**Background**

Campuses, plazas and industrial estates have paved areas that need sweeping every day, and too few people to do it. Their operators want an autonomous outdoor sweeping robot that cleans these areas alone among pedestrians. One attendant looks after it: he empties, fills and charges it. The maker builds cleaning machines and has its own sheet metal and welding shop. It plans 300 robots a year.

**Goals**

- Sweep a path at least 950 mm wide in one pass, from dust and leaves to cans.
- Travel at 4.5 km/h or more on level ground.
- Climb a 10 degree ramp fully laden, and stand on it without power.
- Work for 6 hours on one charge.
- Carry 45 kg of litter, in at least 50 litres.
- Damp the dust for at least 5 hours without refilling.
- Let one person empty the litter without tools and without lifting it, and change worn brushes on site with hand tools.

**Constraints**

- Over everything, at most 1.9 m long, 1.2 m wide (site gates) and 1.35 m high.
- Turn round in one go inside a circle of 3.3 m.
- At most 450 kg, without water and litter.
- Recharge within 6 hours from the sites' chargers, which give 24 V and up to 50 A.
- Switches, sockets and couplings for the attendant fit the 22 mm panel holes of IEC 60947-5-1.
- Stop before touching a person. A bystander can stop it by hand, and it also stops if its power fails.
- Live outdoors, in rain, grit and its own dust.
- The shop's tumbler breaks the edges of metal pieces up to about 300 mm. Larger pieces need another way.

**Design reasoning**

**What a shift asks of it**

- Laden mass: 395 kg, plus 60 kg of water and 45 kg of litter, is 500 kg.
- Ramp: 4905 N × (sin 10° + 0.02 × cos 10°) = 948 N to climb, and 852 N to stand.
- Energy: a 25.6 V, 200 Ah battery holds 5120 Wh, so 6 hours allow a mean of 853 W.

**1. Brushes move the litter, air takes only the dust**

Suction alone loses on energy. A mouth of 590 × 20 mm at 30 m/s passes 0.35 m³/s, and at 3 kPa that is 1.06 kW of air. So two side brushes feed a roller, the roller throws the litter into a hopper, and a 250 W fan draws the dust through a 4 m² filter above it.

**2. The hopper takes the place of a rear axle**

The hopper lies between the rear wheels, from 85 to 353 mm above ground. Level with its front lip it holds 580 × 515 × 198 mm less its round corner, 58 litres. A through axle at 150 mm would lift the floor to about 170 mm and leave 34 litres, too few.

Two driven rear hubs with a front castor would keep the hopper, but need two drives. A castor with 40 mm of trail would also sweep a radius of 196 mm, and the bristles begin 170 mm from the steering axis. A wheel steered about its own centre sweeps 158 mm. So one front wheel steers and drives, and the rear wheels run free on stub axles.

**3. Motor and reducer inside the front wheel, brake on the fork**

- Needed: 948 N × 0.15 m = 142 N·m. A 4.3 N·m motor through 40:1 gives 172 N·m, about 157 after losses.
- 88 rpm on a 300 mm tyre is 5.0 km/h.
- The brake closes without current: 6 × 40 = 240 N·m against 128 to stand. The reducer bears 230 N·m in service and 460 in an emergency stop.
- Three 5 mm dowels carry the housing's torque: 240 / (3 × 0.0625) = 1280 N each, or 65 MPa.
- The housing is aluminium, to lead off the motor's heat. A hand release lets a dead machine be pushed.

**4. Steering under a bolted ring bearing**

With up to half the weight on the front wheel, turning it at a standstill takes about 0.8 × 2450 N × 0.034 m = 67 N·m. A 23 N·m servo with a 5:1 gear pair gives about 110. The brake's 240 N·m is 1600 N at the ground, 355 mm below the bearing. That puts 570 N·m into it, or 4 × 570 / (10 × 0.097) = 2.35 kN on the most loaded M5 screw. Steering reaches 65° each way. The turning centre then lies 428 mm off the centre line, and the bumper's far corner runs at 1.477 m from it.

**5. Brushes that ride on the ground**

- Side brushes of 375 mm stand 712 mm apart, so their tips span 1087 mm and overlap the roller by 126 mm a side. Each has 6.5 N·m at 120 rpm, which is 35 N at the tips.
- The roller is 280 × 590 mm. A 2.65 N·m motor and a 3:1 belt give 7.6 N·m at 600 rpm. Tips at 8.8 m/s could throw litter 8.8² / (2 × 9.81) = 3.9 m high, less losses in the tunnel; the lip is at 285 mm.
- Fixed heights would lose contact as bristles wear. Each lift therefore hangs in a slot with 20 mm of float: it raises the brush, but never presses it down.
- A side arm of about 6 kg needs some 95 N at its lift, which gives 1500.
- The roller's spring takes part of its weight: 45 N + 65 mm × 1.62 N/mm = 150 N. About 100 N on the ground is an estimate, to be tested.

**6. A hopper that rolls out**

Lifting 45 kg is ruled out. Two runners fall 4° to the rear on track rollers. Over 440 mm of travel they drop 31 mm, the gap under the hopper's front rollers, so the hopper comes to the ground by itself. The fall also frees the foam seal instead of rubbing it. An over-centre lever holds it shut, and a switch senses it.

**7. Water for the shift**

The rotomoulded polyethylene tank holds 61 litres, about 57 of them above its outlet. Two nozzles use 0.16 l/min, so it lasts 5.9 hours. A 25 mm overflow protects it when the attendant forgets the tap.

**8. Steel inside, formed plastic outside**

The frame is S235: 8 mm side plates, a 6 mm deck and 30 × 3 mm square tube. On the ramp a rear wheel's 1.5 kN bends its 25 mm stub axle at the inner bearing by 62 N·m, or 40 MPa. The body is 4 mm ABS, vacuum formed over one-sided moulds, which suit metre-long panels at 300 a year. Injection tools are kept for smaller ASA pieces such as pods, console and sensor arch.

**9. Seeing, stopping and wiring**

Two lidars, ten sonars and four cameras look out. From 1.39 m/s, braking at 2.8 m/s² takes 0.35 m plus the reaction time, so the sensors must act first. The bumper is rigid, and its contact strip is the last resort. Strip and roof button go to a safety relay that opens the main contactor, the drive's torque-off input and the brake's coil.

Leads to the fork pass a window in the neck plate and hang in a free loop behind the wheel. Those to the moving arms have slack. Water runs in 12 mm hose to the pump and 6 mm to the nozzles.

**Making**

- Frame, arms and fork: laser cut, bent or sawn, welded, powder coated.
- Hopper shell: punched with its ribs, bent and rolled.
- Shafts, hubs, motor housing: turned. Steering gear and pinions: C45, turned and hobbed.
- Shells and lenses: vacuum formed, trimmed on the router.
- Skirts, flaps and gaskets: cut from sheet.
- Bought: battery, motors, reducer, brake, bearings, lifts, brushes, tyres, pump, sensors, drivers.

**Assembly and service**

1. Weld and coat the frame, then fit the track rollers.
2. Steering bearing, servo, fork and the finished drive wheel.
3. Battery, electrics rack, filter box with fan, tank, pump, computers.
4. Roller with its arms, skirts, rear wheels, side brushes.
5. Shells, hatches, lidar cowl, bumper, and last the filter and hopper.

The hood's four ball studs pull out of rubber sockets by hand. The roller leaves through the right hatch, after an idler plate and a door. The filter drops into the empty hopper bay after four thumb screws.

**Check against the brief**

- Path: to be tested. The bristle tips span 1087 mm, but the lowered arms lean the brushes forward by about 5°. A 950 mm path then needs 4 mm of bend in the bristles, or the brush boxes tilted back in their slots.
- Dust, leaves and cans: to be tested. Between roller and tunnel there are only 21 mm, so the bristles must give way by 45 mm for a 66 mm can. If it jams, the roller must be softer or smaller.
- Size: met, 1.70 × 1.09 × 1.20 m of 1.9 × 1.2 × 1.35 m.
- Turning circle: met, 2.95 of 3.3 m.
- Mass: met, 395 of 450 kg.
- Speed: met, 5.0 km/h against 4.5.
- Ramp: torque met, 157 against 142 N·m, which leaves about 50 kg for scanners and rear brakes. Grip to be tested: with 1.8 to 2 kN on the driven wheel it needs a friction of about 0.5. That means dry ground, as only one wheel drives and brakes. Standing in the wet: not met yet. It could slide down into people, so both rear wheels also need brakes that close without current and can be released by hand; standing then takes a friction of 852 N / (4905 N × cos 10°) = 0.18. Their torque and place have to be worked out: if the front wheel finds no grip, each must hold at least 852 N × 0.15 m / 2 = 64 N·m, and between side plate and hub there are only 22 mm. Whether it must climb in the wet too, the buyer has to say; if so, the rear wheels need drives.
- 6 hours: to be tested. Roller, fan and side brushes at full rating give 930 W and draw more; travel adds 0.02 × 4905 N × 1.39 m/s = 136 W, and wheel brake, pump, computer, router and lidars 122 W. So it holds only at part load. If the mean, with the current that holds the rear brakes open, exceeds 853 W, the battery must grow, and with it mass and charging time. Servo and tank hem it in, so the rack and leads above it must then make room.
- Litter: volume met, 58 of 50 litres. For 45 kg, the load on the track rollers with the hopper drawn out has to be worked out.
- Emptying: no tools, and no lifting as long as the litter is tipped out at ground level; the pull, estimated at 100 N, is to be tested, and the push that tips it worked out.
- Brushes: met, changed with hand tools; three M6 bolts hold each side brush.
- Damping: met, 5.9 hours.
- Charging: time met, 200 Ah / 50 A = 4 hours plus the tail of the charge, against 6. But the battery's eight cells need about 28 V, and its relay a pilot pin; whether the sites' chargers give both is still to be asked of the buyer; if not, a charging converter that also closes the relay must go on board.
- Panel holes: met, 22.3 mm.
- Stopping by hand or when power fails: met on dry ground, the brake closes in both cases; on a wet ramp only with the rear brakes.
- Stopping before contact: not met yet. Only strip and button reach the safety relay, so a person whom the computer misses is hit by a rigid bumper. Safety laser scanners built for outdoor use must trip that relay too, through an input that it still lacks, with fields worked out from the longest stopping distance, laden and down a wet ramp.
- Weather: to be tested with spray and dust. Battery, isolator, stop button, screen, antenna, pump, shaker and wheel brake have no protection class yet, and need one.
- Edges: small pieces are tumbled; deck, side plates, bulkhead and the other large flat plates that a hand meets are to be chamfered by machine, which isn't in the model yet. Apron, tunnel and hopper shell are brushed by hand before welding. The shop has no hand-held brush machine yet, and must buy one before the first of them is made.
- Also weak: the hopper's front rollers hang only 31 mm above the ground. At the foot of the ramp 150 − 119 × cos 10° − 85 × sin 10° = 18 mm remain; if the sites have higher sills, which they must tell us, the rollers have to move up.

The scanners and rear brakes are not in the model that follows yet, and I won't release it without them. The battery holds up the first series only if its test fails.

design.py (build123d, millimetres) builds the pieces and their assembly, and ends with product, the parts list, where each made piece names the folder of its shop programs. Its other words: bodies: what moves as one, the first standing still; joins: how the copies of a body hold; joints: a tree, each at 0 in the pose drawn; stops: copies that meet at the end of a range; loops: pins that close a linkage; couples: gears, screws, belts and cables; followers: pushed along until they touch; rolls: how it runs on the floor; springs: their two ends; cables: drawn only; order: each copy with the way it comes from, and how far; show: about six seconds of the product at work; along: threaded on before the wire is fixed; carries: the load of its use; yearly: how many are made in a year; spec: the ratings, loads, sizes and flows of such a product; drives: what moves each axis; tools: tool points with their payload; unit: two parts of one bought reducer or screw; tolerances: datums, sizes and fits that matter, by piece. Part 1 of 6:

FILE: design.py
"""Driverless outdoor sweeper. The origin is on the ground under the rear axle; the nose points to -y and the left side to +x."""
import math
from collections import defaultdict
from contextlib import contextmanager
from functools import cache

from build123d import *


# ---- Skin: four crowned faces, blended at their edges. Each row is where the face stands out most, and its radii of crown.
FLANK_X, FLANK_AT, FLANK_CROWN, FLANK_TWIST = 445, (-515, 295), (8900, 3600), 33000
NOSE_Y, NOSE_AT, NOSE_CROWN, NOSE_RAKE_AT, NOSE_RAKE = -1114, 190, (2100, 3450), 500, 1880
TAIL_Y, TAIL_AT, TAIL_CROWN = 322, 880, (5000, 1900)
ROOF_Z, ROOF_AT, ROOF_CROWN = 1044, -360, (1070, 2770, 3300)
BLEND_FLANK, BLEND_NOSE, BLEND_TAIL, BLEND_ROOF, BLEND_FULL = (120, 90), (365, 220), (155, 120), (520, 155), 2.4
FLARE, FLARE_TAIL, FLARE_RAMP, FLARE_R = 17, 12, 75, 230  # the rear fender
FLARE_FOOT, FLARE_CREST, FLARE_LEAN = (-505, 85), (160, 650), 0.165
TUCK, TUCK_Z, TUCK_Y = 11, 330, -760  # the chin
WALL, LINER, SEAM, BOND = 4, 6, 1.5, 0.1  # shell walls, panel gap and glue line
LINER_AT = WALL + BOND
# Patches of the skin: eye, line of sight, angles across, angles up, step
PATCHES = {
    "side": ((-150, -380, 480), (1, 0, 0), (-51, 51), (-39, 45), 1.5),
    "front": ((0, -600, 480), (0, -1, 0), (-60, 60), (-38, 42), 2.5),
    "hood": ((0, -400, 520), (0, -1, 1), (-66, 66), (-60, 45), 3),
    "roof": ((0, -160, 400), (0, 0, 1), (-46, 46), (-46, 46), 2),
    "tail": ((0, -150, 560), (0, 1, 0), (-58, 58), (-54, 58), 1.6),
}

# ---- Seams and openings, in the side view (y, z, corner radius)
BAND_AT, BAND_RISE, BAND_H, BAND_END, BAND_TIP, AMBER_X = (-892, 618), 22.5, 68, -277, -300, 255
CHIN_SIDE, CHIN_FRONT = (-951, 264), (-1130, 275)
HOOD_SEAM, ROOF_SEAM, TAIL_SEAM, TAIL_KINK, TAIL_FOOT, TAIL_HEM, SILL = -528, 870, 198, 280, (228, 172), (345, 192), 80
PANEL = [(-845, 373, 24), (-60, 371, 300), (166, 455, 30), (178, 776, 48), (-395, 780, 130), (-668, 627, 700)]
HATCH = [(-773, 40, 0), (-110, 40, 0), (-110, 178, 0), (-215, 324, 45), (-773, 324, 48)]
LINER_EDGE = [(-918, 345, 10), (-860, 335, 20), (-800, 96, 0), (100, 96, 0), (100, 184, 0), (221, 184, 6), (190, 280, 20), (190, 862, 10), (-275, 862, 20), (-306, 918, 15), (-880, 680, 10)]
LINER_DOOR = [(-548, 40, 0), (-222, 40, 0), (-222, 274, 20), (-256, 308, 20), (-548, 308, 30)]
LINER_LAP = 44
NOSE_FLAT, ROOF_FLAT, TAIL_FLAT = 412, 371, 433  # narrow flats at the seams, on which these shells stand to be trimmed
PANEL_SCREWS = [(-364, 760), (-122, 760), (135, 756), (156, 609), (133, 468), (-100, 393), (-333, 389), (-566, 389), (-798, 394), (-614, 619)]
HATCH_SCREWS = [(-756, 234), (-569, 118), (-219, 297), (-200, 112)]
SHELL_SCREWS = [(142, 421), (205, 201)]
ARCH_CUT, ARCH_LIP, BRUSH_CUT, BRUSH_LIP = ((0, 150), 164), ((0, 150), 180), ((-975, -50), 316), ((-900, 10), 245)
LIP_RAMP, LIP_DEPTH = 22, 8
FINGER_NOTCH = ((-271, 401), 40)
DISH_Z, DISH_X, DISH_D, DISH_DEPTH, DISH_RAMP = 426, 198, 70, 4, 11
RECESS_L, RECESS_H, RECESS_DEPTH, RECESS_RAMP = 506, 116, 5, 12
PLATE_SIZE, PLATE_SCREW_X, PLATE_Y = (258, 74, 3), 115, -1108
SONAR_D, NOSE_SONARS, FLANK_SONAR, POD_AT, POD_D, POD_Y = 18, [(143, 509), (348, 509)], (-840, 508), (357, 498), 62, 328
BAY_W, BAY_TOP, BAY_R, BAY_Y, BAY_DRAFT, BAY_FILLET, BAY_RIM, BAY_HEM, BAY_GAP = 668, 830, 75, 245, 5, 8, 12, 425, 636
BAY_SCREWS = [(255, 775), (272, 505)]
TAIL_LAMP_L, TAIL_LAMP_H, TAIL_LAMP_Z, TAIL_RED = 630, 52, 905, (186, 203)
LED_W, LED_T = 8, 3
LAP, LAP_T, LAP_BEAD, LAP_SQUEEZE = 11, 5, (4, 9), 2.3  # the seals under the roof's seams: to each side of the seam, thickness, and the bead that the next shell presses
CAMERA_D, FRONT_CAMERA, SIDE_CAMERA, REAR_CAMERA = 16, (32, -932, 928), (354, -374, 954), (0, 304, 963)
STOP_Y, STOP_HOLE, ANTENNA_Y = -35, 22.3, -470  # IEC 60947-5-1 panel hole
ARCH_Y, ARCH_SCREWS = -315, [(205, -375), (205, -255)]
ARCH_LEAD = (205, ARCH_Y)

CONSOLE_SCREWS = [(147, 494), (-147, 494), (95, 715), (-95, 715)]

# ---- Running gear
WHEELBASE, AXLE_Z, TYRE_D, TYRE_W, RIM_D, TYRE_GROOVE = 918, 150, 300, 96, 180, 23
STUB_D, STUB_PILOT, STUB_FLANGE, STUB_PCD, HUB_BEARINGS, TYRE_AT = 25, 24, (86, 12), 64, (22, 54), 63
STUB_SCREWS, SHAFT_NUT = 6, (20, 32, 9.6)
CAP_D, CAP_Z, CAP_T, CAP_PCD, STAR_T, STAR_ARM, STAR_TURN = 134, 84, 9, 100, 3, 24, 82
B6003, B6204, B6205, B61826 = (17, 35, 10), (20, 47, 14), (25, 52, 15), (130, 165, 18)  # bore, outside, width

# ---- Frame
SIDE_X, PLATE, FRAME_LOW, FRAME_FRONT, FRAME_REAR = 310, 8, 70, -598, 237
SIDE_OUT = SIDE_X + PLATE
DECK_TOP, DECK_T, DECK_WING, DECK_WAIST, DECK_WINDOW = 376, 6, 365, (-555, -170), (504, 294, (0, 20))
DECK_Z, BULKHEAD_T, BULKHEAD_WING, BULKHEAD_WING_Z = DECK_TOP - DECK_T, 8, 402, 255
BULKHEAD_Y = FRAME_FRONT - BULKHEAD_T
NECK_X, NECK_T, NECK_FRONT, NECK_LOW, HEAD_T, HEAD_LEAD = 170, 10, -1075, 160, 10, (120, -1020)
NECK_OUT = NECK_X + NECK_T
HEAD_Z = DECK_TOP - HEAD_T
TUBE, TUBE_WALL, HOOP_X, HOOP_Z, HOOP_R, RAIL_X = 30, 3, 344, 920, 160, 150
HOOP_YS = (FRAME_FRONT + TUBE / 2, FRAME_REAR - TUBE / 2)
NOSE_RAIL = [(-1050, DECK_TOP), (-1050, 640, 300), (-880, HOOP_Z, 250), (FRAME_FRONT, HOOP_Z)]
TAIL_FRAME, TAIL_WINDOW = (345, 400, 800, 4), (320, 270, (0, 605))
TUNNEL_Y, TUNNEL_R, TUNNEL_T, SEAL_Y, SEAL_Z = -535, 180, 4, -200, 285
GUIDE, GUIDE_Y, GUIDE_Z, GUIDE_FALL, GUIDE_PLAY, HOPPER_TRAVEL = (16, 20), (-195, 230), 310, 4, (0.05, 4), 440  # the hopper's runners fall toward the rear; play below and above
TRACK_ROLLER, TRACK_YS, TRACK_TOP_Y = (19, 11, 8, 20), (-130, 40, 210), 135  # diameter, width, stud and its length; three under each runner and one over it
TRACK_SHANK, TRACK_WASHER = 10, (9, 28, 3)  # the plain length of a KR19's stud, and the ISO 7094 washer that covers it
GUIDE_WAY = Vector(0, math.cos(math.radians(GUIDE_FALL)), -math.sin(math.radians(GUIDE_FALL)))
TRACK = [(y, GUIDE_Z + ((y - sum(GUIDE_Y) / 2) * GUIDE_WAY.Z + k * ((GUIDE[1] + TRACK_ROLLER[0]) / 2 + GUIDE_PLAY[k > 0])) / GUIDE_WAY.Y) for y, k in [*((y, -1) for y in TRACK_YS), (TRACK_TOP_Y, 1)]]
CLEAT = (6, 20, 340)
EDGE_BREAK = 0.3  # on the cut edges of plates that a hand meets
BOSS_D, TAB, TAB_REACH = 30, (30, 4), 48
# The shells' bosses: about where each stands, and its length
FLANK_BOSSES, NOSE_BOSSES = [(-640, 398, 95), (-640, 690, 62), (175, 555, 62), (175, 700, 35)], [(97, 505, 35), (97, 398, 35)]
BLACK_BOSSES, WHITE_BOSSES = [(223, -470, 95), (223, -130, 95)], [(100, 178, 62), (202, 178, 62)]
BOSS_INSERT, TAB_HOLE = (7, 12), 9  # the hole leaves 1.5 each way for what the shells and the frame stray
# The hood comes off by hand along HOOD_WAY: four posts with ball studs sit in rubber sockets. Each post: x, the other place on the skin, length
HOOD_WAY, HOOD_POSTS, SOCKET_HOLE = Vector(0, -1, 2).normalized(), {"Front": (87, 815, 35), "Rear": (213, -735, 75)}, 14

# ---- Nose
APRON_Y, APRON_Z, APRON_R, APRON_T, APRON_BOLTS = (-1135, -930), (205, 262), 62, 6, [(60, 236), (-60, 236)]
NOSE_LEAD = (0, 240)
COWL_W, COWL_Z, COWL_R, COWL_FRONT, COWL_T, COWL_BACK, COWL_TILT = 242, (213, 332), 104, -72, 2, 6, 10
NOSE_LIDAR, TOP_LIDAR, LIDAR_D, LIDAR_H, LIDAR_PCD, LIDAR_SUNK = (0, -1195, 323), (0, ARCH_Y, 1127), 103, 72, 70, 14
BUMPER_D, BUMPER_Z, BUMPER_END, BUMPER_CORNER, BUMPER_APEX = 30, 125, (391, -1160), (-1218, 45), (-1304, 1400)
BUMPER_ARM_T, CONTACT_STRIP, BUMPER_BOLTS = 20, 4, [(-950, 192), (-920, 192), (-890, 192)]
SKIRT_Y, SKIRT_Z, SKIRT_SCREWS, FLAP_SCREWS, CLAMP_Z, CLAMP_W, RUBBER = (-603, -164), (5, 96), (-500, -440, -310, -240), (-270, -90, 90, 270), 84, 24, 4
REAR_FLAP_Z = 54

# ---- Steering
SLEW_RING, SLEW_PCD, SLEW_SCREWS = (80, 165, 22), (97, 148), 10
MODULE, GEAR_TEETH, PINION_TEETH, BACKLASH, GEAR_W, GEAR_H = 2, 100, 20, 0.12, 17, 20
PINION_ANGLES, PINION_H, BRUSH_MOTOR_PCD = (36, 144), 30, 52
# The servo's gearhead and the encoder: diameter, length, pilot, bolt circle, screws, shaft; their pinions' hubs and keys
SERVO, SERVO_HUB, SERVO_TURN = (80, 190, 60, 70, 6, 20), (34, 6), PINION_ANGLES[0]
ANGLE_ENCODER, ENCODER_HUB = (62, 60, 40, 52, 5, 12), (28, 4)
GEAR_Z = HEAD_Z - SLEW_RING[2] - GEAR_H
PINIONS = [(MODULE * (GEAR_TEETH + PINION_TEETH) / 2 * math.cos(math.radians(a)), MODULE * (GEAR_TEETH + PINION_TEETH) / 2 * math.sin(math.radians(a)) - WHEELBASE) for a in PINION_ANGLES]
CROWN_T, LEG_X, LEG_T, LEG_R, LEG_EYE, LEG_SLOT, STEER, STOP_R, STOP_D, STOP_ANGLE = 10, 74, 12, 62, 74, 32.4, 65, 125, 20, 76.5
GUARD_T, GUARD_FLOOR, GEAR_GUARD, PINION_GUARD, PINION_GUARD_SCREWS = 1.5, 2, (106, 40), (142, -16, 114, 44), [(55, 105), (-55, 105)]

# ---- Drive wheel, along its axle
STATOR_D, STATOR_Z, STATOR_H, ROTOR_BORE, REDUCTION = 115, 22, 25, 72, 40
HOUSING_Z, HOUSING_FLOOR, HOUSING_D, SHIELD_D, SHIELD_PCD, MOUNT_PCD = (3, 56), 13, 136, 148, 123.5, 124
SHIELD_LIP, SHIELD_DOWEL, DOWEL_PCD, PILOT, PILOT_IN = 5, (5, 12), 125, 32, 4  # the pilot seats in the fork's slot, and goes on into the brake
WAVE_SPRING = (27.8, 34.5, 2)  # bore, outside and fitted height, behind the rotor's floating bearing
MOTOR_LEADS, MOTOR_LEAD_R, MOTOR_LEAD_Z = [(-11, 9.5), (0, 9.5), (11, 9.5), (20.5, 5.5)], 49, 66  # place and hole of the three phases and of the Hall lead
REDUCER_D, REDUCER_Z, REDUCER_PCD, CARRIER_PCD, WEB_Z, DRUM_BEARING_Z = 124, -37, 68, 76, (-51, -43), 31
SHAFT_D, SHAFT_Z, KEY, KEY_AT, BRAKE, BRAKE_PCD, BRAKE_TURN, ENCODER, ENCODER_PCD = 14, (-17, 153), (5, 14), (-7, 103), (103, 49.8), 90, 112, (48, 20), 38

# ---- Side brushes
BRUSH_AT, BRUSH_DISC, BRUSH_DISC_Z, BRUSH_TIPS, BRISTLES, BRUSH_PCD = (356, -889), 205, (125, 152), (375, 38), 120, 54
BOX, BOX_WALL, BOX_Z, BOX_FLOOR, BRUSH_HUB, NOZZLE_AT = 80, 6, (190, 270), 6, (28, 70, 6, 30), (28, -28)
TILT_AT, TILT_SLOTS, TILT_SWEEP, TILT_SET = (-860, 205), (34, 56), (112, 168), 140
ARM_PIVOT, ARM_T, ARM_WEB_T, ARM_SLEEVE, ARM_WEB_Y, ARM_WEB_Z, BUSH = (-670, 300), 4, 6, 16, (-830, -705), 322, (18, 24, 1.5)
# ---- Lifts
LIFT_X, ROLLER_LIFT_X, LUG_REACH, LUG_R, LIFT_PIN, LIFT_SHUT, LIFT_STROKE, LIFT_FORK = 344, 352, 24, 12, 8.2, 215, 30, (26, 8.4, 18)
FLOAT = 20  # each actuator hangs in a slot: it only lifts, and at its lower end switch the brush rides on the ground
BRUSH_LIFT = ((FRAME_FRONT - 46, 512), (-800, ARM_WEB_Z + LUG_REACH))
ROLLER_LIFT = ((FRAME_FRONT + TUBE + 30, 510), (-482, 280))
SPRING_PEG, SPRING_PEGS = (10, 24, 17), ((FRAME_FRONT + TUBE / 2, 545), (-490, 300))  # diameter, length, and where the hook lies; on the hoop and on the left roller arm
SPRING_D, SPRING_WIRE, SPRING_COILS, SPRING_FREE, SPRING_TENSION = 24, 3, 54, 210, 45  # the last is the initial tension, in N

# ---- Roller
ROLLER_AT, ROLLER_D, ROLLER_L, ROLLER_CORE, ROLLER_BORE, ROLLER_PIN_X, ROLLER_ROWS = (-370, 140), 280, 590, 76, 25, 285, 6
ROCK_AT, ROCK_D, ROCK_HUB, ROCK_BUSH, ROCK_X, ROCK_SWING = (-565, 200), 30, (44, 28), (36, 44), ROLLER_LIFT_X - PLATE / 2, (-7, 15)
ROLLER_MOTOR_AT, ROLLER_MOTOR_PCD, MOTOR_SLIDE, CUP, CUP_PCD = (-400, 450), 75, (-5, 2), (78, 16), 62
PULLEY_TEETH, PULLEY_BORE, BELT_PITCH, BELT_W, BELT_X, PULLEY_PIN_X, PULLEY_SCREW = (60, 20), 18, 5, 15, ROCK_X + 21, ROCK_X + 13, -6.5
BELT_GUARD, BELT_GUARD_SCREWS = (56, 35), [(-380, 240), (-391, 360)]
OPENING_Y, OPENING_TOP, DOOR_T, DOOR_SCREWS = (-515, -225), 295, 6, [(-529, 115), (-455, 294), (-243, 262)]
IDLER_X, IDLER_BOLTS = ROCK_X + PLATE, [(-528, 165), (-528, 235)]

# ---- Hopper and latch
HOPPER_X, HOPPER_Y, HOPPER_Z, HOPPER_R, HOPPER_T, HOPPER_SIDE, LEDGE_Y = 303, (SEAL_Y, 318), (85, 353), 70, 1.5, 2, 180
HOPPER_IN, LEDGE_LIP, HOPPER_RIM = 290, (22, 12), (18, 2)  # the sides stand inside the shell, and leave room for the runners
HOPPER_SEAL = (28, 25)  # foam, squeezed by a third
RIB_XS, RIB_Z, RIB = (86, 142, 198, 255), (181, 296), (8, 3)
NOTCH_X, NOTCH_Y, NOTCH_Z, NOTCH_T = 53, 278, (219, 262), 3
HANDLE_D, HANDLE_X, HANDLE_Y, HANDLE_TOP, HANDLE_R = 25, 255, 302, 797, 55
HOPPER_WHEEL, HOPPER_WHEEL_AT, HOPPER_AXLE = (96, 35), (313, 249, 112), (12, 349)
CASTOR, CASTOR_AT, CASTOR_FORK, CASTOR_SLEEVE = (50, 25), (255, 85, 56), 13, 12
LATCH_PIVOT, LATCH_LINK, LATCH_CATCH, LATCH_KNEE, LATCH_GRIP, LATCH_OPEN = (306, 361), (308, 331), (292, 413), (368, 287), (395, 213), 66
LATCH_T, LEVER_X, TRUNNION, LATCH_BAR, BAIL_X, BAIL_W, GRIP = 4, PLATE / 2 + 0.5, 14, 12, 17, 52, (16, 70)

# ---- Air and water
FILTER, FILTER_AT, FILTER_SCREWS = (500, 290, 90), (0, 20), [(x, y) for x in (261, -261) for y in (-70, 110)]
PLENUM, PLENUM_T, PLENUM_FLANGE, PLENUM_SCREWS = (560, 320, 150), 2, 38, [(305, -100), (305, 140), (-305, -100), (-305, 140)]
GASKET, PLENUM_Z = 3, DECK_TOP + 2  # foam, squeezed by a third down to the washers
FAN_AT, FAN_D, FAN_INLET, FAN_PCD, SCROLL_H, FAN_LID_T = (0, 5), 225, 150, 65, 70, 3
SCROLL, FAN_SLOTS = [(-135, 163), (150, 163, 150), (150, -135, 135), (-120, -135, 120), (-120, 162)], (9, 12, 9, 56)  # count, pitch, width, height
FAN_SCREWS = [(146, 152), (146, -122), (-116, -124), (-100, 146)]
SPACER, PLENUM_LEAD, FAN_SCREW_Z = (14, 3.5), (220, -80), -24
FAN_KEYWAY = KEY[0] + 0.06  # DIN 6885 sliding fit, 5 D10, on the motor's h9 key; the set screw holds the impeller
TANK_AT, TANK, TANK_R, TANK_WALL, STRAP, STRAP_DY = (-86, -332), (400, 340, 505), 30, 5, (30, 2, 32), 95
TANK_PORTS, TANK_OUTLET, TANK_HOLE, TANK_STEM = [(120, 0), (0, 0)], 40, 20, 14  # filler and level probe
OVERFLOW_AT, OVERFLOW_HOLE, OVERFLOW_STEM, OVERFLOW_BORE, OVERFLOW_TAIL = (-120, 0), 40, 34, 25, (45, 22)  # ten times the filler's area: a full tap leaves under 0.05 bar in the tank
PUMP_AT, PUMP_SCREWS, PUMP_PORT = (230, -250), [(0, -58), (0, 58)], (54, 26, 40)
PUMP_INLET = (-PUMP_PORT[0], *PUMP_PORT[1:])

# ---- Electrics
BATTERY, BATTERY_Y, BATTERY_SCREWS = (520, 270, 240), -665, [(162, -812), (-162, -812), (150, -518), (-150, -518)]
RACK_Y, RACK_Z, RACK_T, RACK_BOLTS = FRAME_FRONT + TUBE, (632, 890), 6, (645, 725)
RACK_LEAD = (298, 776)
BOARD, BOARD_HOLES, BOARD_AT, STANDOFF, BOARD_RESTS = (160, 100, 1.6), (150, 90), (165, 828), 12, [(-2, -31), (16, 8)]
BOARD_COVER, BOARD_COVER_T, BOARD_COVER_SCREWS = (172, 112, 70), 3, (186, 60)
# Pin 1 of each of the board's sockets
BOARD_SOCKETS = {
    "Logic supply": (-64, -41), "Drive supply": (-46, -41), "Lift 1": (-18, -41), "Lift 2": (12, -41), "Lift 3": (42, -41), "Pump": (72, -23), "Shaker": (72, -8),
    "Front lamps": (74, 6), "Tail lamps": (74, 20), "Left lamp": (74, 34), "Right lamp": (52, 44),
    "CAN drives": (-40, 43), "CAN computer": (-24, 43), "Hopper switch": (-58, 43), "Level": (-58, 33), "Stop": (-70, 22), "Charge": (-58, 22),
    **{f"Sonar {k + 1}": (14 * (k % 4) - 10, 44 - 9 * (k // 4)) for k in range(8)},
}
# width, height, depth and places of the units on the rack; each has a screw above and below
MODULES = {
    "Traction drive": ((160, 76, 48), [(200, 706)]),
    "Motor driver": ((58, 76, 34), [(x, 828) for x in (-225, -160, -95, -30, 35)]),
    "Contactor": ((62, 60, 66), [(78, 706)]),
    "Fuse holder": ((54, 76, 32), [(14, 706)]),
    "Charge relay": ((32, 44, 46), [(-34, 706)]),
    "Converter": ((110, 76, 36), [(-110, 706)]),
    "Fuse box": ((36, 76, 32), [(-187, 706)]),
    "Safety relay": ((45, 76, 70), [(-235, 706)]),
    "Return bar": ((40, 76, 28), [(-290, 706)]),
}
TAIL_MODULES = {"Computer": ((140, 190, 60), [(245, 655)]), "Router": ((100, 130, 34), [(-245, 655)])}
SHAKER, SHAKER_X, SWITCH, SWITCH_AT, SWITCH_Z = (36, 60, 40), 100, (12, 50), (150, 195.5), HOPPER_Z[1] + 6  # the hopper meets its top rollers before it can reach the switch
EAR = (12, 4)

# ---- Roof arch and pods. Arch sections: outer (x, z), inner (x, z), outer and inner half width
ARCH = [((0, 1126), (0, 1104), 60, 70), ((70, 1120), (50, 1099), 61, 72), ((140, 1098), (90, 1081), 66, 81), ((205, 1058), (116, 1054), 76, 93), ((258, 1006), (130, 1017), 86, 104), ((282, 974), (134, 990), 90, 108)]
MOULD_WALL, SOFFIT_T, SOFFIT_X, POD_L = 3, 4, 226, 38
INSIDE_R, ROOT_R = MOULD_WALL / 2, MOULD_WALL / 4  # the mouldings' inside corners, between walls, and at bosses and shallow steps
LIDAR_WELL = (LIDAR_D + 2, LIDAR_D + 2.5)  # at its floor and its mouth: the lidar stands clear of the round corner
REAR_POD_TIP = 234  # the pod's wall ends here in a land, short of a feather edge
ARCH_R, ARCH_FLAT, ARCH_RECESS, ARCH_RECESS_DEPTH = 8, 1124, [(148, 34, 8), (232, 50, 8), (232, -50, 8), (148, -34, 8)], 7
PLATFORM, PLATFORM_TOP, PLATFORM_LOW = (172, 124, 34), (1142, 1129), (1127, 1117.5)
FRONT_POD, SIDE_POD, REAR_POD, CAMERA_L = ((100, 45), (134, 52), 97), (50, 64, 64), (46, 52, 89), 45
# ---- Console
CONSOLE = [(171, 448, 16), (171, 548, 16), (121, 590, 30), (121, 747, 16)]
CONSOLE_Y, CONSOLE_LEAN, CONSOLE_DRAFT, CONSOLE_WALL = 305, ((305, 600), (292, 747)), 13, 3
SCREEN, SCREEN_Z, SCREEN_BODY = (160, 92), 682, (172, 106, 16)
DOOR, DOOR_Z, DOOR_DEEP, WELL, WELL_Y, DOOR_MAGNETS = (132, 129), 523.5, 4, (116, 88, (0, 523)), 276, [(x, z) for x in (40, -40) for z in (468, 578)]
SERVICE_PORTS = {"Charge socket": (-30, 544), "Isolator": (30, 544), "Water coupling": (0, 502)}

# ---- Standard parts
TIGHT, SEAT, SLIP = 0.06, 0.012, 0.02  # press of a bush, press of a bearing's ring, play of a sliding fit
GROMMETS = {"Plenum": (10, 5, PLENUM_T), "Cowl back": (12, 7, APRON_T + COWL_BACK), "Head plate": (24, 18, HEAD_T), "Rack": (44, 36, RACK_T), "Board cover": (50, 42, BOARD_COVER_T)}  # hole, bore, sheet
HEXAGON = {4: (7, 2.8, 3.2), 6: (10, 4, 5.2), 8: (13, 5.3, 6.8), 10: (16, 6.4, 8.4), 12: (18, 7.5, 10.8), 16: (24, 10, 14.8)}  # across flats, head, nut
SOCKET = {3: (5.5, 2.5), 4: (7, 3), 5: (8.5, 4), 6: (10, 5), 8: (13, 6), 10: (16, 8)}  # head, key
WASHER = {4: (4.3, 9, 0.8), 6: (6.4, 12, 1.6), 8: (8.4, 16, 1.6), 10: (10.5, 20, 2), 14: (15, 28, 2.5), 16: (17, 45, 6)}

X, Y, Z = Vector(1, 0, 0), Vector(0, 1, 0), Vector(0, 0, 1)
HIGH = (Align.CENTER, Align.CENTER, Align.MAX)
CUT = Mode.SUBTRACT
SIDES = (1, -1)


def both(points):
    """Each point and its mirror image across the centre line."""
    return [(s * p[0], *p[1:]) for p in points for s in SIDES]


def ring(diameter, count, first=0, centre=(0, 0)):
    """Points on a bolt circle."""
    turns = [math.radians(first + 360 * k / count) for k in range(count)]
    return [(centre[0] + diameter / 2 * math.cos(t), centre[1] + diameter / 2 * math.sin(t)) for t in turns]


def grid(dx, dy, centre=(0, 0)):
    """The four corners of a hole pattern."""
    return [(centre[0] + i * dx / 2, centre[1] + j * dy / 2) for i in SIDES for j in SIDES]


def path(corners, closed=True):
    """A wire through corners (u, v) or (u, v, radius)."""
    spots, count, runs = [Vector(c[0], c[1]) for c in corners], len(corners), []
    for k, (corner, spot) in enumerate(zip(corners, spots)):
        if len(corner) > 2 and corner[2]:
            back, on = (spots[k - 1] - spot).normalized(), (spots[(k + 1) % count] - spot).normalized()
            half = math.acos(back.dot(on)) / 2
            leg, crown = corner[2] / math.tan(half), corner[2] / math.sin(half) - corner[2]
            runs.append([spot + back * leg, spot + (back + on).normalized() * crown, spot + on * leg])
        else:
            runs.append([spot])
    edges = []
    for k, run in enumerate(runs):
        edges += [Edge.make_three_point_arc(*run)] if len(run) == 3 else []
        if (closed or k < count - 1) and (runs[(k + 1) % count][0] - run[-1]).length > 1e-6:
            edges.append(Edge.make_line(run[-1], runs[(k + 1) % count][0]))
    return Wire(edges)


def figure(corners, grow=0):
    """The face inside such a wire, grown all round."""
    wire = path(corners).offset_2d(grow) if grow else path(corners)
    face = Face(wire)
    return face if face.normal_at().Z > 0 else -face


def outline(corners, grow=0, mode=Mode.ADD):
    """Draws that face in the open sketch."""
    add(figure(corners, grow), mode=mode)


def rounds(points, diameter, mode=CUT):
    """Draws round holes in the open sketch."""
    with Locations(*points):
        Circle(diameter / 2, mode=mode)


def rod(diameter, start, end, at=(0, 0), mode=Mode.ADD):
    """A cylinder along z in the open part."""
    with Locations((*at, (start + end) / 2)):
        Cylinder(diameter / 2, abs(end - start), mode=mode)


def block(xs, ys, zs, mode=Mode.ADD):
    """A box between two values on each axis in the open part."""
    with Locations((sum(xs) / 2, sum(ys) / 2, sum(zs) / 2)):
        Box(*(abs(b - a) for a, b in (xs, ys, zs)), mode=mode)


def bore(diameter, start, way, depth, mode=CUT):
    """A hole in the open part, from a point along a direction."""
    add(Solid.make_cylinder(diameter / 2, depth, Plane(origin=start, z_dir=way)), mode=mode)


def turned(profile, lead_in=0.5):
    """Revolves a half section, given as (diameter, z) or (diameter, z, radius), about z in the open part. Its square outer corners get a lead-in."""
    spots = [Vector(p[0] / 2, p[1]) for p in profile]
    sense, corners = sum(a.cross(b).Z for a, b in zip(spots, spots[1:] + spots[:1])), []
    for k, spot in enumerate(spots):
        back, on = spots[k - 1] - spot, spots[(k + 1) % len(spots)] - spot
        if lead_in and spot.X and len(profile[k]) == 2 and on.cross(back).Z * sense > 0 and abs(back.dot(on)) < 1e-6 and min(back.length, on.length) > 2.1 * lead_in:
            corners += [tuple(spot + way.normalized() * lead_in)[:2] for way in (back, on)]
        else:
            corners.append((spot.X, spot.Y, *profile[k][2:]))
    revolve(Plane.XZ * figure(corners), Axis.Z)


def stepped(start, *steps):
    """The half section of a solid shaft, from (diameter, z at which it ends) of each step."""
    ends = [start, *(z for _, z in steps)]
    return [(0, start), *((d, z) for k, (d, _) in enumerate(steps) for z in ends[k:k + 2]), (0, ends[-1])]


def sleeve(inside, outside, start, end):
    return [(inside, start), (outside, start), (outside, end), (inside, end)]


def rectangle(xs, ys, r=0):
    return [(xs[0], ys[0], r), (xs[1], ys[0], r), (xs[1], ys[1], r), (xs[0], ys[1], r)]


def window(w, h, centre=(0, 0), r=0):
    return rectangle((centre[0] - w / 2, centre[0] + w / 2), (centre[1] - h / 2, centre[1] + h / 2), r)


def symmetric(half):
    """An outline from its half on +x."""
    return [*half, *((-c[0], *c[1:]) for c in reversed(half))]


def polar(centre, radius, angle):
    return ring(2 * radius, 1, angle, centre)[0]


def swing(centre, point, start, end):
    """The arc on which a point turns about a centre, between two angles from where it stands."""
    here = math.degrees(math.atan2(point[1] - centre[1], point[0] - centre[0]))
    return Edge.make_three_point_arc(*(polar(centre, math.dist(centre, point), here + a) for a in (start, (start + end) / 2, end)))


def hull(*circles):
    """The face inside a band drawn round circles (u, v, radius), given counter-clockwise."""
    runs = []
    for (u, v, r), (p, q, s) in zip(circles, circles[1:] + circles[:1]):
        angle = math.degrees(math.atan2(q - v, p - u) - math.acos((r - s) / math.hypot(p - u, q - v)))
        runs.append((angle, polar((u, v), r, angle), polar((p, q), s, angle)))
    edges = []
    for k, (u, v, r) in enumerate(circles):
        (before, _, arrive), (after, leave, end) = runs[k - 1], runs[k]
        edges += [Edge.make_three_point_arc(arrive, polar((u, v), r, before + (after - before) % 360 / 2), leave), Edge.make_line(leave, end)]
    return Face(Wire(edges))


def strip(corners, thickness):
    """The section of a bent sheet: one face runs through the corners (u, v, radius), and the metal lies to the left of it."""
    spots, other = [Vector(c[0], c[1]) for c in corners], []
    lefts = [Z.cross(b - a).normalized() for a, b in zip(spots, spots[1:])]
    for corner, spot, a, b in zip(corners, spots, lefts[:1] + lefts, lefts + lefts[-1:]):
        moved = spot + (a + b) * (thickness / (1 + a.dot(b)))
        other.append((moved.X, moved.Y, corner[2] - math.copysign(thickness, a.cross(b).Z) if len(corner) > 2 else 0))
    return figure([*corners, *reversed(other)])


def bent_tube(corners, outside, wall, square=False):
    """Sweeps a tube along corners (x, y, radius) in the open part."""
    line = path(corners, closed=False)
    with BuildSketch(Plane(origin=corners[0][:2], x_dir=Z, z_dir=Vector(corners[1][:2]) - Vector(corners[0][:2])), mode=Mode.PRIVATE) as section:
        if square:
            RectangleRounded(outside, outside, 2 * wall)
            RectangleRounded(outside - 2 * wall, outside - 2 * wall, wall, mode=CUT)
        else:
            Circle(outside / 2)
            Circle(outside / 2 - wall, mode=CUT)
    sweep(section.sketch, line)


def drill(points, diameter, start, end):
    """Holes along z in the open part."""
    add([Solid.make_cylinder(diameter / 2, abs(end - start), Plane(origin=(*p, min(start, end)))) for p in points], mode=CUT)


def span(xs, ys, zs):
    return Solid.make_box(*(b - a for a, b in (xs, ys, zs)), Plane(origin=(xs[0], ys[0], zs[0])))


def cone(below, above, start, end):
    """A pin or boss along z, by its two diameters."""
    place = Plane.XY.offset(start)
    return Solid.make_cylinder(below / 2, end - start, place) if below == above else Solid.make_cone(below / 2, above / 2, end - start, place)


def drafted(place, corners, height, draft):
    """A prism on an outline, which lies further in by draft at its far end."""
    return Solid.make_loft([place * path(corners), place * Pos(0, 0, height) * path(inset(corners, draft))], ruled=True)


def moulding(outside, core):
    """A moulded piece: its outer shape, less what the mould's core takes."""
    with BuildPart() as piece:
        add(outside)
        add(core, mode=CUT)
    return piece.part


def eased(solid, way, radius):
    """A solid with the rim of its flat end on that side rounded."""
    end = max(solid.faces().filter_by(GeomType.PLANE), key=lambda f: f.normal_at().dot(way))
    return solid.fillet(radius, end.outer_wire().edges())


def facing(point, way, x_dir=None):
    """A place whose z points that way."""
    return Plane(origin=point, x_dir=x_dir, z_dir=way).location


def side_at(x):
    """The place of a plate that is drawn in the side view and grows toward +x."""
    return Plane.YZ.offset(x).location


def cross_at(y):
    """The place of a plate that is drawn in the front view and grows toward -y."""
    return Plane.XZ.offset(-y).location


# ---------------------------------------------------------------- the skin
def ease(t):
    t = min(max(t, 0), 1)
    return t * t * (3 - 2 * t)


def between(pair, t):
    return pair[0] + (pair[1] - pair[0]) * ease(t)


def fullness(x, y, z):
    """Under 1 inside the body, 1 on its skin."""
    behind = y - FLARE_FOOT[0] - FLARE_LEAN * (z - FLARE_FOOT[1])
    below = FLARE_CREST[1] - z + FLARE_LEAN * (y - FLARE_CREST[0])
    flare = ease((FLARE_R - math.hypot(max(FLARE_R - behind, 0), max(FLARE_R - below, 0))) / FLARE_RAMP)
    tuck = TUCK * ease((TUCK_Z - z) / 120) * ease((TUCK_Y - y) / 150)
    flank = FLANK_X - (y - FLANK_AT[0]) ** 2 / (2 * FLANK_CROWN[0]) - (z - FLANK_AT[1]) ** 2 / (2 * FLANK_CROWN[1]) - (z - 500) * (y + 400) / FLANK_TWIST + FLARE * flare - tuck
    nose = NOSE_Y + x * x / (2 * NOSE_CROWN[0]) + (z - NOSE_AT) ** 2 / (2 * NOSE_CROWN[1]) + max(z - NOSE_RAKE_AT, 0) ** 3 / NOSE_RAKE ** 2 + tuck
    tail = TAIL_Y - x * x / (2 * TAIL_CROWN[0]) - max(z - TAIL_AT, 0) ** 2 / (2 * TAIL_CROWN[1]) + FLARE_TAIL * flare
    roof = ROOF_Z - x * x / (2 * ROOF_CROWN[0]) - (y - ROOF_AT) ** 2 / (2 * ROOF_CROWN[1 if y < ROOF_AT else 2])
    high = (z - 550) / 500
    faces = ((abs(x) - flank, between(BLEND_FLANK, (y + 300) / 600)), (nose - y, between(BLEND_NOSE, high)), (y - tail, between(BLEND_TAIL, high)), (z - roof, between(BLEND_ROOF, (y + 900) / 1100)))
    return sum(max(1 + past / blend, 0) ** BLEND_FULL for past, blend in faces)


def on_skin(start, way):
    """Where a line from inside the body meets the skin, and the skin's normal there."""
    (x, y, z), (u, v, w) = start, Vector(way).normalized()
    near, far = 0, 1300
    for _ in range(26):
        t = (near + far) / 2
        near, far = (t, far) if fullness(x + t * u, y + t * v, z + t * w) < 1 else (near, t)
    x, y, z = x + t * u, y + t * v, z + t * w
    return Vector(x, y, z), Vector(*(fullness(x + i, y + j, z + k) - fullness(x - i, y - j, z - k) for i, j, k in ((0.5, 0, 0), (0, 0.5, 0), (0, 0, 0.5)))).normalized()


def on_flank(y, z, side=1):
    return on_skin((0, y, z), X * side)


def by_flank(y, z):
    """The flank, run on straight where the nose turns in."""
    spot, normal = on_flank(max(y, NOSE_Y + 160), z)
    return Vector(spot.X, y, z), normal


def on_nose(x, z):
    return on_skin((x, -600, z), -Y)


def on_roof(x, y):
    return on_skin((x, y, 600), Z)


@cache
def sections(patch):
    eye, sight, across, up, step = PATCHES[patch]
    view = Plane(origin=eye, x_dir=Y if patch == "side" else X, z_dir=sight)
    rise = view.y_dir * (1 if view.y_dir.dot(Z + Y * 0.1) > 0 else -1)
    slopes = lambda span: [math.tan(math.radians(span[0] + k * step)) for k in range(round((span[1] - span[0]) / step) + 1)]
    return [[on_skin(eye, view.z_dir + view.x_dir * u + rise * v) for u in slopes(across)] for v in slopes(up)]


@cache
def under(patch, depth=0):
    """All that lies behind a patch of the skin, from that depth inward: a loft through its sections, drawn back into the body."""
    curves = [Wire([Edge.make_spline([p - n * depth for p, n in row], parameters=list(range(len(row))))]) for row in sections(patch)]
    return Solid.extrude(Shell.make_loft(curves).face(), Vector(PATCHES[patch][1]).normalized() * -(700 + 2 * depth))


def slope(ramp, depth, wall, ends):
    """The section of a sloping step with an eased rim, as (inward, deep); with wall, that of the sheet's back."""
    eased, full = math.atan(depth / ramp / 2), math.atan(depth / ramp)
    corners = [(-0.8, -0.25, eased, eased), (0.3, 0.3, eased, full), *((k, k, full, full if k > 1 else 0) for k in ends)]
    return [(ramp * s - wall * math.sin((a + b) / 2) / math.cos((a - b) / 2), depth * d + wall * math.cos((a + b) / 2) / math.cos((a - b) / 2)) for s, d, a, b in corners]


def press(finder, points, ramp, depth, wall=0):
    """The punch of such a step in the skin. points(grow) gives its rim."""
    rims = [[p - n * d for p, n in (finder(*q) for q in points(-s))] for s, d in slope(ramp, depth, wall, (1.3, 2))]
    flat = (lambda p, k: Vector(p.X, -700 - k, p.Z)) if finder is on_nose else (lambda p, k: Vector(k, p.Y, p.Z))
    wires = [[flat(p, 490) for p in rims[0]], *rims[:3], [flat(p, 300) for p in rims[3]]]
    return Solid.make_loft([Wire([Edge.make_spline(w, periodic=True, parameters=list(range(len(w) + 1)))]) for w in wires], ruled=True)


def band(y, lift=0):
    """A point of the light band's lower edge in the side view, or that much above it."""
    return y, BAND_AT[1] + lift + (y - BAND_AT[0]) * math.tan(math.radians(BAND_RISE))


def nose_seam(z, shift=0):
    return CHIN_SIDE[0] + shift + (z - CHIN_SIDE[1]) * (BAND_AT[0] - CHIN_SIDE[0]) / (BAND_AT[1] - CHIN_SIDE[1]), z


def corner(lift, shift):
    """Where a line along the light band crosses the nose seam."""
    y = BAND_AT[0]
    for _ in range(8):
        y = nose_seam(band(y, lift)[1], shift)[0]
    return band(y, lift)


def lips(wall=0):
    """The turned-in edges round the rear wheel and behind the side brush."""
    return [press(by_flank, lambda grow: ring(2 * (r + grow), 36, 5, centre), LIP_RAMP, LIP_DEPTH, wall) for centre, r in (ARCH_LIP, BRUSH_LIP)]


@cache
def flank_under():
    wheel, brush = lips(WALL)
    return under("side", WALL).cut(wheel).cut(brush)


@cache
def nose_under(wall=0):
    """The nose with its sensor recess and two dishes."""
    rim = lambda grow: [(p.X, p.Y + DISH_Z) for p in figure([(*c, RECESS_H / 2 - 1 + grow) for c in box_corners(RECESS_L + 2 * grow, RECESS_H + 2 * grow)]).outer_wire().positions([k / 72 for k in range(72)])]
    recess = press(on_nose, rim, RECESS_RAMP, RECESS_DEPTH, wall) - under("front", wall + RECESS_DEPTH)
    side = [(DISH_D / 2 - s, -d) for s, d in slope(DISH_RAMP, DISH_DEPTH, wall, (1,))]
    dish = Solid.revolve(Plane.XZ * figure([(0, side[0][1]), *side, (0, side[-1][1])]), 360, Axis.Z)
    dishes = [facing(p - n * RECESS_DEPTH, n) * dish for p, n in (on_nose(s * DISH_X, DISH_Z) for s in SIDES)]
    return under("front", wall).cut(recess).cut(*dishes)


def box_corners(w, h, centre=(0, 0)):
    return [(centre[0] + i * w / 2, centre[1] + j * h / 2) for i, j in ((1, -1), (1, 1), (-1, 1), (-1, -1))]


def bay(wall=0):
    """The punch of the rear bay."""
    rise, lean = 120, math.tan(math.radians(BAY_DRAFT))
    rims = []
    for y in (BAY_Y - wall, BAY_Y + rise):
        grow = wall / math.cos(math.radians(BAY_DRAFT)) + (y - BAY_Y) * lean
        w, top, r = BAY_W / 2 + grow, BAY_TOP + grow, BAY_R + grow
        rims.append(cross_at(y) * path([(w, -50), (w, top, r), (-w, top, r), (-w, -50)]))
    punch = Solid.make_loft(rims, ruled=True)
    return punch.fillet(BAY_FILLET + wall, [e for e in punch.edges().group_by(Axis.Y)[0] if e.center().Z > 0])


@cache
def tail_under(wall=0):
    sunk = (under("tail", wall) & Solid.make_box(1000, 300, 1000, Plane(origin=(-500, 150, 140)))).cut(bay(wall)).solid()
    rim = [e for e in sunk.faces().sort_by(SortBy.AREA).filter_by(GeomType.BSPLINE)[-1].edges() if e.center().Y > BAY_Y and e.center().Z > 150]
    return sunk.fillet(BAY_RIM - wall, rim)


def shell_holes(spots, diameter):
    """Drills the open shell square to its skin."""
    add([Solid.make_cylinder(diameter / 2, 40, Plane(origin=p + n * 10, z_dir=-n)) for p, n in spots], mode=CUT)


def cut_from_skin(sketch, outside, inside, punches=(), half_width=500):
    """Makes the open part the sheet between two bodies, as far as a sketch in the side view covers it."""
    covered = outside & extrude(sketch, half_width, both=True, mode=Mode.PRIVATE)
    for punch in punches:
        covered = covered.cut(punch)
    add(covered.cut(inside))


def flank_cuts():
    for centre, r in (ARCH_CUT, BRUSH_CUT):
        rounds([centre], 2 * r)


@cache
def make_left_side_shell():
    rear, top = TAIL_SEAM - SEAM, BAND_AT[0] + (ROOF_SEAM - BAND_AT[1]) / math.tan(math.radians(BAND_RISE))
    with BuildPart() as shell:
        with BuildSketch(Plane.YZ) as edge:
            outline([nose_seam(CHIN_SIDE[1], SEAM), (-850, 190), (100, 190), (100, TAIL_FOOT[1]), (TAIL_FOOT[0] - SEAM, TAIL_FOOT[1]), (rear, TAIL_KINK, 60), (rear, ROOF_SEAM), (top, ROOF_SEAM), corner(0, SEAM)])
            outline(PANEL, SEAM, CUT)
            outline(HATCH, SEAM, CUT)
            flank_cuts()
            rounds([FINGER_NOTCH[0]], 2 * FINGER_NOTCH[1])
        cut_from_skin(edge.sketch, under("side"), flank_under(), lips())
        shell_holes([on_flank(*p) for p in SHELL_SCREWS], 6.6)
        shell_holes([on_flank(*FLANK_SONAR)], SONAR_D)
    return shell.part


@cache
def make_left_service_panel():
    with BuildPart() as panel:
        cut_from_skin(side_at(0) * figure(PANEL), under("side"), under("side", WALL))
        shell_holes([on_flank(*p) for p in PANEL_SCREWS], 6.6)
    return panel.part


@cache
def make_left_hatch():
    with BuildPart() as hatch:
        with BuildSketch(Plane.YZ) as edge:
            outline(HATCH)
            outline(box_corners(2000, 2 * SILL), mode=CUT)
            flank_cuts()
        cut_from_skin(edge.sketch, under("side"), flank_under(), lips())
        shell_holes([on_flank(*p) for p in HATCH_SCREWS], 6.6)
    return hatch.part


def side_strip(grow=0):
    """The LED strip behind the side lens."""
    low, high = (BAND_H - LED_W) / 2 - grow, (BAND_H + LED_W) / 2 + grow
    return [(*band(-850 - grow, low), grow), (*band(-335 + grow, low), grow), (*band(-335 + grow, high), grow), (*band(-850 - grow, high), grow)]


@cache
def make_left_liner():
    """The inner frame that is bonded behind the side shell: it backs the seams and holds the panels' inserts"""
    with BuildPart() as liner:
        with BuildSketch(Plane.YZ) as edge:
            outline(LINER_EDGE)
            outline([(y, z, max(r - LINER_LAP, 12)) for y, z, r in inset(PANEL, LINER_LAP)], mode=CUT)
            outline(LINER_DOOR, mode=CUT)
            outline(side_strip(6), mode=CUT)
            for centre, r in (ARCH_LIP, BRUSH_LIP):
                rounds([centre], 2 * (r + 9))
        cut_from_skin(edge.sketch, under("side", LINER_AT), under("side", LINER_AT + LINER))
        shell_holes([on_flank(*p) for p in PANEL_SCREWS + HATCH_SCREWS + SHELL_SCREWS], 7)
        shell_holes([on_flank(*FLANK_SONAR)], 25)
    return liner.part

def inset(corners, by):
    """An outline's corners, with each of its sides moved inward."""
    spots, out = [Vector(c[0], c[1]) for c in corners], []
    for k, spot in enumerate(spots):
        back, on = (spots[k - 1] - spot).normalized(), (spots[(k + 1) % len(spots)] - spot).normalized()
        moved = spot + (back + on) * (by / on.cross(back).Z)
        out.append((moved.X, moved.Y, corners[k][2]))
    return out


@cache
def make_left_side_lens():
    with BuildPart() as lens:
        cut_from_skin(side_at(0) * figure([corner(BOND, SEAM), band(BAND_END, BOND), (*band(BAND_TIP, BAND_H), 20), corner(BAND_H, SEAM)]), under("side"), under("side", WALL))
    return lens.part


@cache
def make_left_led_strip():
    with BuildPart() as strip:
        cut_from_skin(side_at(0) * figure(side_strip()), under("side", LINER_AT), under("side", LINER_AT + LED_T))
    return strip.part


def nose_sonars():
    sunk = [(p - n * (RECESS_DEPTH + DISH_DEPTH), n) for p, n in (on_nose(s * DISH_X, DISH_Z) for s in SIDES)]
    return [on_nose(*p) for p in both(NOSE_SONARS)] + sunk


@cache
def make_nose_shell():
    with BuildPart() as shell:
        cut_from_skin(side_at(0) * figure([CHIN_FRONT, CHIN_SIDE, BAND_AT, band(CHIN_FRONT[0])]), nose_under(), nose_under(WALL), half_width=NOSE_FLAT)
        shell_holes(nose_sonars(), SONAR_D)
    return shell.part


def front_band(low, high, x0, x1, depth=0, thick=WALL, back=0):
    """Makes the open part a length of the band across the nose."""
    slab = side_at(x0) * figure([band(-1130, low), corner(low, -back), corner(high, -back), band(-1130, high)])
    add((under("front", depth) & Solid.extrude(slab, X * (x1 - x0))).cut(under("front", depth + thick)))


@cache
def make_front_lens():
    with BuildPart() as lens:
        front_band(BOND, BAND_H, -AMBER_X, AMBER_X)
    return lens.part


@cache
def make_left_corner_lens():
    with BuildPart() as lens:
        front_band(BOND, BAND_H, AMBER_X + BOND, 500)
    return lens.part


@cache
def make_front_led_strip():
    with BuildPart() as strip:
        front_band((BAND_H - LED_W) / 2, (BAND_H + LED_W) / 2, -500, 500, LINER_AT, LED_T, 20)
    return strip.part


@cache
def make_hood():
    with BuildPart() as hood:
        cut_from_skin(side_at(0) * figure([band(-1130, BAND_H + SEAM), band(HOOD_SEAM, BAND_H + SEAM), (HOOD_SEAM, 1100), (-1130, 1100)]), under("hood"), under("hood", WALL))
        bore(CAMERA_D + 2, FRONT_CAMERA, Y, 70)
    return hood.part


@cache
def make_black_roof():
    front, lift = HOOD_SEAM + SEAM, BAND_H + SEAM
    edge = [band(front, lift), (*band(BAND_TIP + SEAM, lift), 21), band(BAND_END + SEAM, SEAM), band(TAIL_SEAM, SEAM), (TAIL_SEAM, 1100), (front, 1100)]
    with BuildPart() as roof:
        cut_from_skin(side_at(0) * figure(edge), under("roof"), under("roof", WALL))
        shell_holes([on_roof(0, STOP_Y)], STOP_HOLE)
        shell_holes([on_roof(*p) for p in both(ARCH_SCREWS)], 5.5)
        shell_holes([on_roof(*ARCH_LEAD), on_roof(0, ANTENNA_Y)], 12.5)  # leads of the lidar and the antenna
        for x, y, z in both([SIDE_CAMERA]):
            bore(CAMERA_D + 2, (x, y, z), (-x, 0, 0), 60)
    return roof.part


@cache
def make_white_roof():
    low, rear = ROOF_SEAM + SEAM, TAIL_SEAM - SEAM
    with BuildPart() as roof:
        cut_from_skin(side_at(0) * figure([(BAND_END + 4, low), (rear, low), band(rear), band(BAND_END + 4)]), under("roof"), under("roof", WALL), half_width=ROOF_FLAT)
    return roof.part


def roof_lap(start, end):
    """Makes the open part a seal under a seam that runs from start to end in the side view. It is bonded under one shell; the next one lies on its bead, to the left of that line."""
    start, end = Vector(start), Vector(end)
    along = (end - start).normalized()
    slab = lambda a, b, short: Solid.extrude(side_at(-500) * figure([tuple(p + Z.cross(along) * k)[:2] for p, k in ((start + along * short, a), (end, a), (end, b), (start + along * short, b))]), X * 1000)
    add((under("roof", LINER_AT) & slab(-LAP, LAP, 0)).cut(under("roof", LINER_AT + LAP_T)))
    add((under("roof", WALL - LAP_SQUEEZE) & slab(*LAP_BEAD, 1)).cut(under("roof", LINER_AT + LAP_T / 2)))


def make_hood_seal():
    with BuildPart() as seal:
        roof_lap((HOOD_SEAM + SEAM / 2, 846), (HOOD_SEAM + SEAM / 2, 1100))
    return seal.part


def make_roof_seal():
    with BuildPart() as seal:
        roof_lap(band(BAND_END + 24, SEAM / 2), band(TAIL_SEAM, SEAM / 2))
    return seal.part


def make_tail_seal():
    with BuildPart() as seal:
        roof_lap((TAIL_SEAM - SEAM / 2, ROOF_SEAM + 2), (TAIL_SEAM - SEAM / 2, 1100))
    return seal.part


def tail_lamp(grow=0, height=TAIL_LAMP_H):
    return figure([(*c, height / 2 - 1 + grow) for c in box_corners(TAIL_LAMP_L + 2 * grow, height + 2 * grow, (0, TAIL_LAMP_Z))])


@cache
def make_tail_shell():
    with BuildPart() as shell:
        cut_from_skin(side_at(0) * figure([TAIL_FOOT, TAIL_HEM, (TAIL_HEM[0], 1050), (TAIL_SEAM, 1050), (TAIL_SEAM, TAIL_KINK, 60)]), tail_under(), tail_under(WALL), half_width=TAIL_FLAT)
        with BuildSketch(Plane.XZ.offset(-TAIL_SEAM - 12)):
            add(tail_lamp(BOND))
            outline([(BAY_GAP / 2, 100), (BAY_GAP / 2, BAY_HEM, 12), (-BAY_GAP / 2, BAY_HEM, 12), (-BAY_GAP / 2, 100)])
            rounds(both(BAY_SCREWS), 6.6, Mode.ADD)
            rounds(CONSOLE_SCREWS, 4.5, Mode.ADD)
            outline([(*c, 12) for c in box_corners(150, 250, (0, 600))])  # behind the console
        extrude(amount=-150, mode=CUT)
        bore(CAMERA_D + 2, REAR_CAMERA, -Y, 70)
        for x, z in both([POD_AT]):
            bore(8, (x + math.copysign(6, x), 340, z), -Y, 50)
    return shell.part


def tail_lens(cover, face, depth=0, thick=WALL):
    """Makes the open part the piece of the tail lamp that lies inside an outline."""
    add((under("tail", depth) & Solid.extrude(cross_at(TAIL_SEAM) * (face & figure(cover)).face(), Y * 150)).cut(under("tail", depth + thick)))


def red_edge(side, shift=0):
    return [(side * (x + shift), TAIL_LAMP_Z + k * TAIL_LAMP_H * 0.6) for x, k in zip(TAIL_RED, (-1, 1))]


@cache
def make_tail_lens():
    with BuildPart() as lens:
        tail_lens(red_edge(1) + red_edge(-1)[::-1], tail_lamp())
    return lens.part


@cache
def make_left_tail_lens():
    with BuildPart() as lens:
        tail_lens(red_edge(1, BOND) + red_edge(1, 200)[::-1], tail_lamp())
    return lens.part


@cache
def make_tail_led_strip():
    with BuildPart() as strip:
        tail_lens(box_corners(TAIL_LAMP_L - 60, 100, (0, TAIL_LAMP_Z)), tail_lamp(0, LED_W), LINER_AT, LED_T)
    return strip.part


def right(part):
    with BuildPart() as mirrored:
        add(part.mirror(Plane.YZ))
    return mirrored.part


def make_right_side_shell():
    return right(make_left_side_shell())


def make_right_service_panel():
    return right(make_left_service_panel())


def make_right_hatch():
    return right(make_left_hatch())


def make_right_liner():
    return right(make_left_liner())


def make_right_side_lens():
    return right(make_left_side_lens())


def make_right_led_strip():
    return right(make_left_led_strip())


def make_right_corner_lens():
    return right(make_left_corner_lens())


def make_right_tail_lens():
    return right(make_left_tail_lens())


# ---------------------------------------------------------------- the frame
def side_plate_sketch():
    outline([(FRAME_FRONT, FRAME_LOW), (150, FRAME_LOW, 20), (190, 176, 20), (FRAME_REAR, 176), (FRAME_REAR, DECK_Z), (FRAME_FRONT, DECK_Z)])
    rounds([(0, AXLE_Z)], STUB_PILOT)
    rounds(ring(STUB_PCD, STUB_SCREWS, 30, (0, AXLE_Z)), 8)
    rounds([ROCK_AT], ROCK_BUSH[0])
    rounds(TRACK, TRACK_ROLLER[2] + 0.2)


def roller_slot():
    """The way of the roller's shaft, from worn bristles to lifted."""
    SlotArc(swing(ROCK_AT, ROLLER_AT, *ROCK_SWING), 36, mode=CUT)


def make_left_side_plate():
    with BuildPart() as plate:
        with BuildSketch():
            side_plate_sketch()
            roller_slot()
            rounds([(y, CLAMP_Z) for y in SKIRT_SCREWS], 6)
        extrude(amount=PLATE)
    return plate.part


def make_right_side_plate():
    with BuildPart() as plate:
        with BuildSketch():
            side_plate_sketch()
            outline(rectangle(OPENING_Y, (-100, OPENING_TOP), 110), mode=CUT)  # the roller comes out here
            rounds(DOOR_SCREWS, 6)
        extrude(amount=PLATE)
    return plate.part


def make_roller_door():
    with BuildPart() as door:
        with BuildSketch():
            front, rear, top = OPENING_Y[0] - 25, OPENING_Y[1] + 8, OPENING_TOP + 10
            outline([(front, FRAME_LOW, 6), (rear, FRAME_LOW, 6), (rear, top, 80), (front, top, 80)])
            roller_slot()
            rounds(DOOR_SCREWS, 6.6)
            rounds([(y, CLAMP_Z) for y in SKIRT_SCREWS], 6)
        extrude(amount=DOOR_T)
    return door.part


def strap_screws():
    return grid(TANK[0] + 2 * STRAP[2] - 22, 2 * STRAP_DY, TANK_AT)


def make_deck():
    with BuildPart() as deck:
        with BuildSketch():
            front, rear = DECK_WAIST
            outline(symmetric([(DECK_WING, FRAME_FRONT), (DECK_WING, front, 6), (SIDE_OUT, front, 6), (SIDE_OUT, rear, 6), (DECK_WING, rear, 6), (DECK_WING, FRAME_REAR, 6)]))
            outline(window(*DECK_WINDOW, 4), mode=CUT)
            rounds(BATTERY_SCREWS[2:] + strap_screws() + FILTER_SCREWS + PLENUM_SCREWS + [(PUMP_AT[0] + x, PUMP_AT[1] + y) for x, y in PUMP_SCREWS], 6)
            rounds([SWITCH_AT], SWITCH[0] + 0.5)
        extrude(amount=DECK_T)
    return deck.part


def make_bulkhead():
    with BuildPart() as plate:
        with BuildSketch():
            outline(symmetric([(SIDE_OUT, FRAME_LOW), (SIDE_OUT, BULKHEAD_WING_Z - 50, 20), (BULKHEAD_WING, BULKHEAD_WING_Z, 10), (BULKHEAD_WING, DECK_TOP, 6)]))
            rounds([(x, CLAMP_Z) for x in FLAP_SCREWS], 6)
        extrude(amount=BULKHEAD_T)
    return plate.part


def tunnel_sheet():
    """The hood over the roller, which turns the litter toward the hopper"""
    top = DECK_Z - 0.5
    with BuildPart() as hood:
        extrude(strip([(ROLLER_AT[0] + 50, top), (TUNNEL_Y, top, TUNNEL_R), (TUNNEL_Y, FRAME_LOW)], TUNNEL_T), SIDE_X, both=True)
    return hood.part


def make_tunnel():
    """Its lower edge is brushed."""
    with BuildPart() as hood:
        add(tunnel_sheet())
        chamfer(hood.edges().filter_by(Axis.Z).group_by(Axis.Y)[0], EDGE_BREAK)
    return hood.part


def make_seal_plate():
    """Its two horns shut the runners off from the roller's grit."""
    with BuildPart() as plate:
        with BuildSketch():
            outline(symmetric([(SIDE_X, 40, 3), (SIDE_X, DECK_Z - 0.5, 3), (HOPPER_IN - 4, DECK_Z - 0.5, 3), (HOPPER_IN - 4, SEAL_Z, 6)]))
            rounds([(x, REAR_FLAP_Z) for x in FLAP_SCREWS], 6)
        extrude(amount=DECK_T)
    return plate.part


def make_guide_bar():
    """The hopper's runner. Its mitred tip leads it onto the track rollers"""
    (thick, high), half = GUIDE, (GUIDE_Y[1] - GUIDE_Y[0]) / 2
    with BuildPart() as bar:
        extrude(Plane.YZ * figure([(-high / 2, -half), (high / 2, high - half), (high / 2, half - high), (-high / 2, half)]), thick / 2, both=True)
    return bar.part


def make_track_stud():
    _, width, stud, length = TRACK_ROLLER
    with BuildPart() as pin:
        turned(stepped(-length, (stud, 0), (15, 0.6), (10, width + 0.6), (15, width + 1.2)), 0)
        hexagon(4, width - 2, width + 1.2, CUT)
    return pin.part


def make_track_roller():
    d, width, *_ = TRACK_ROLLER
    with BuildPart() as roller:
        turned(sleeve(10.06, d, 0.65, width + 0.55), 0.3)
    return roller.part


def make_tank_cleat():
    with BuildPart() as bar:
        Box(*CLEAT)
    return bar.part
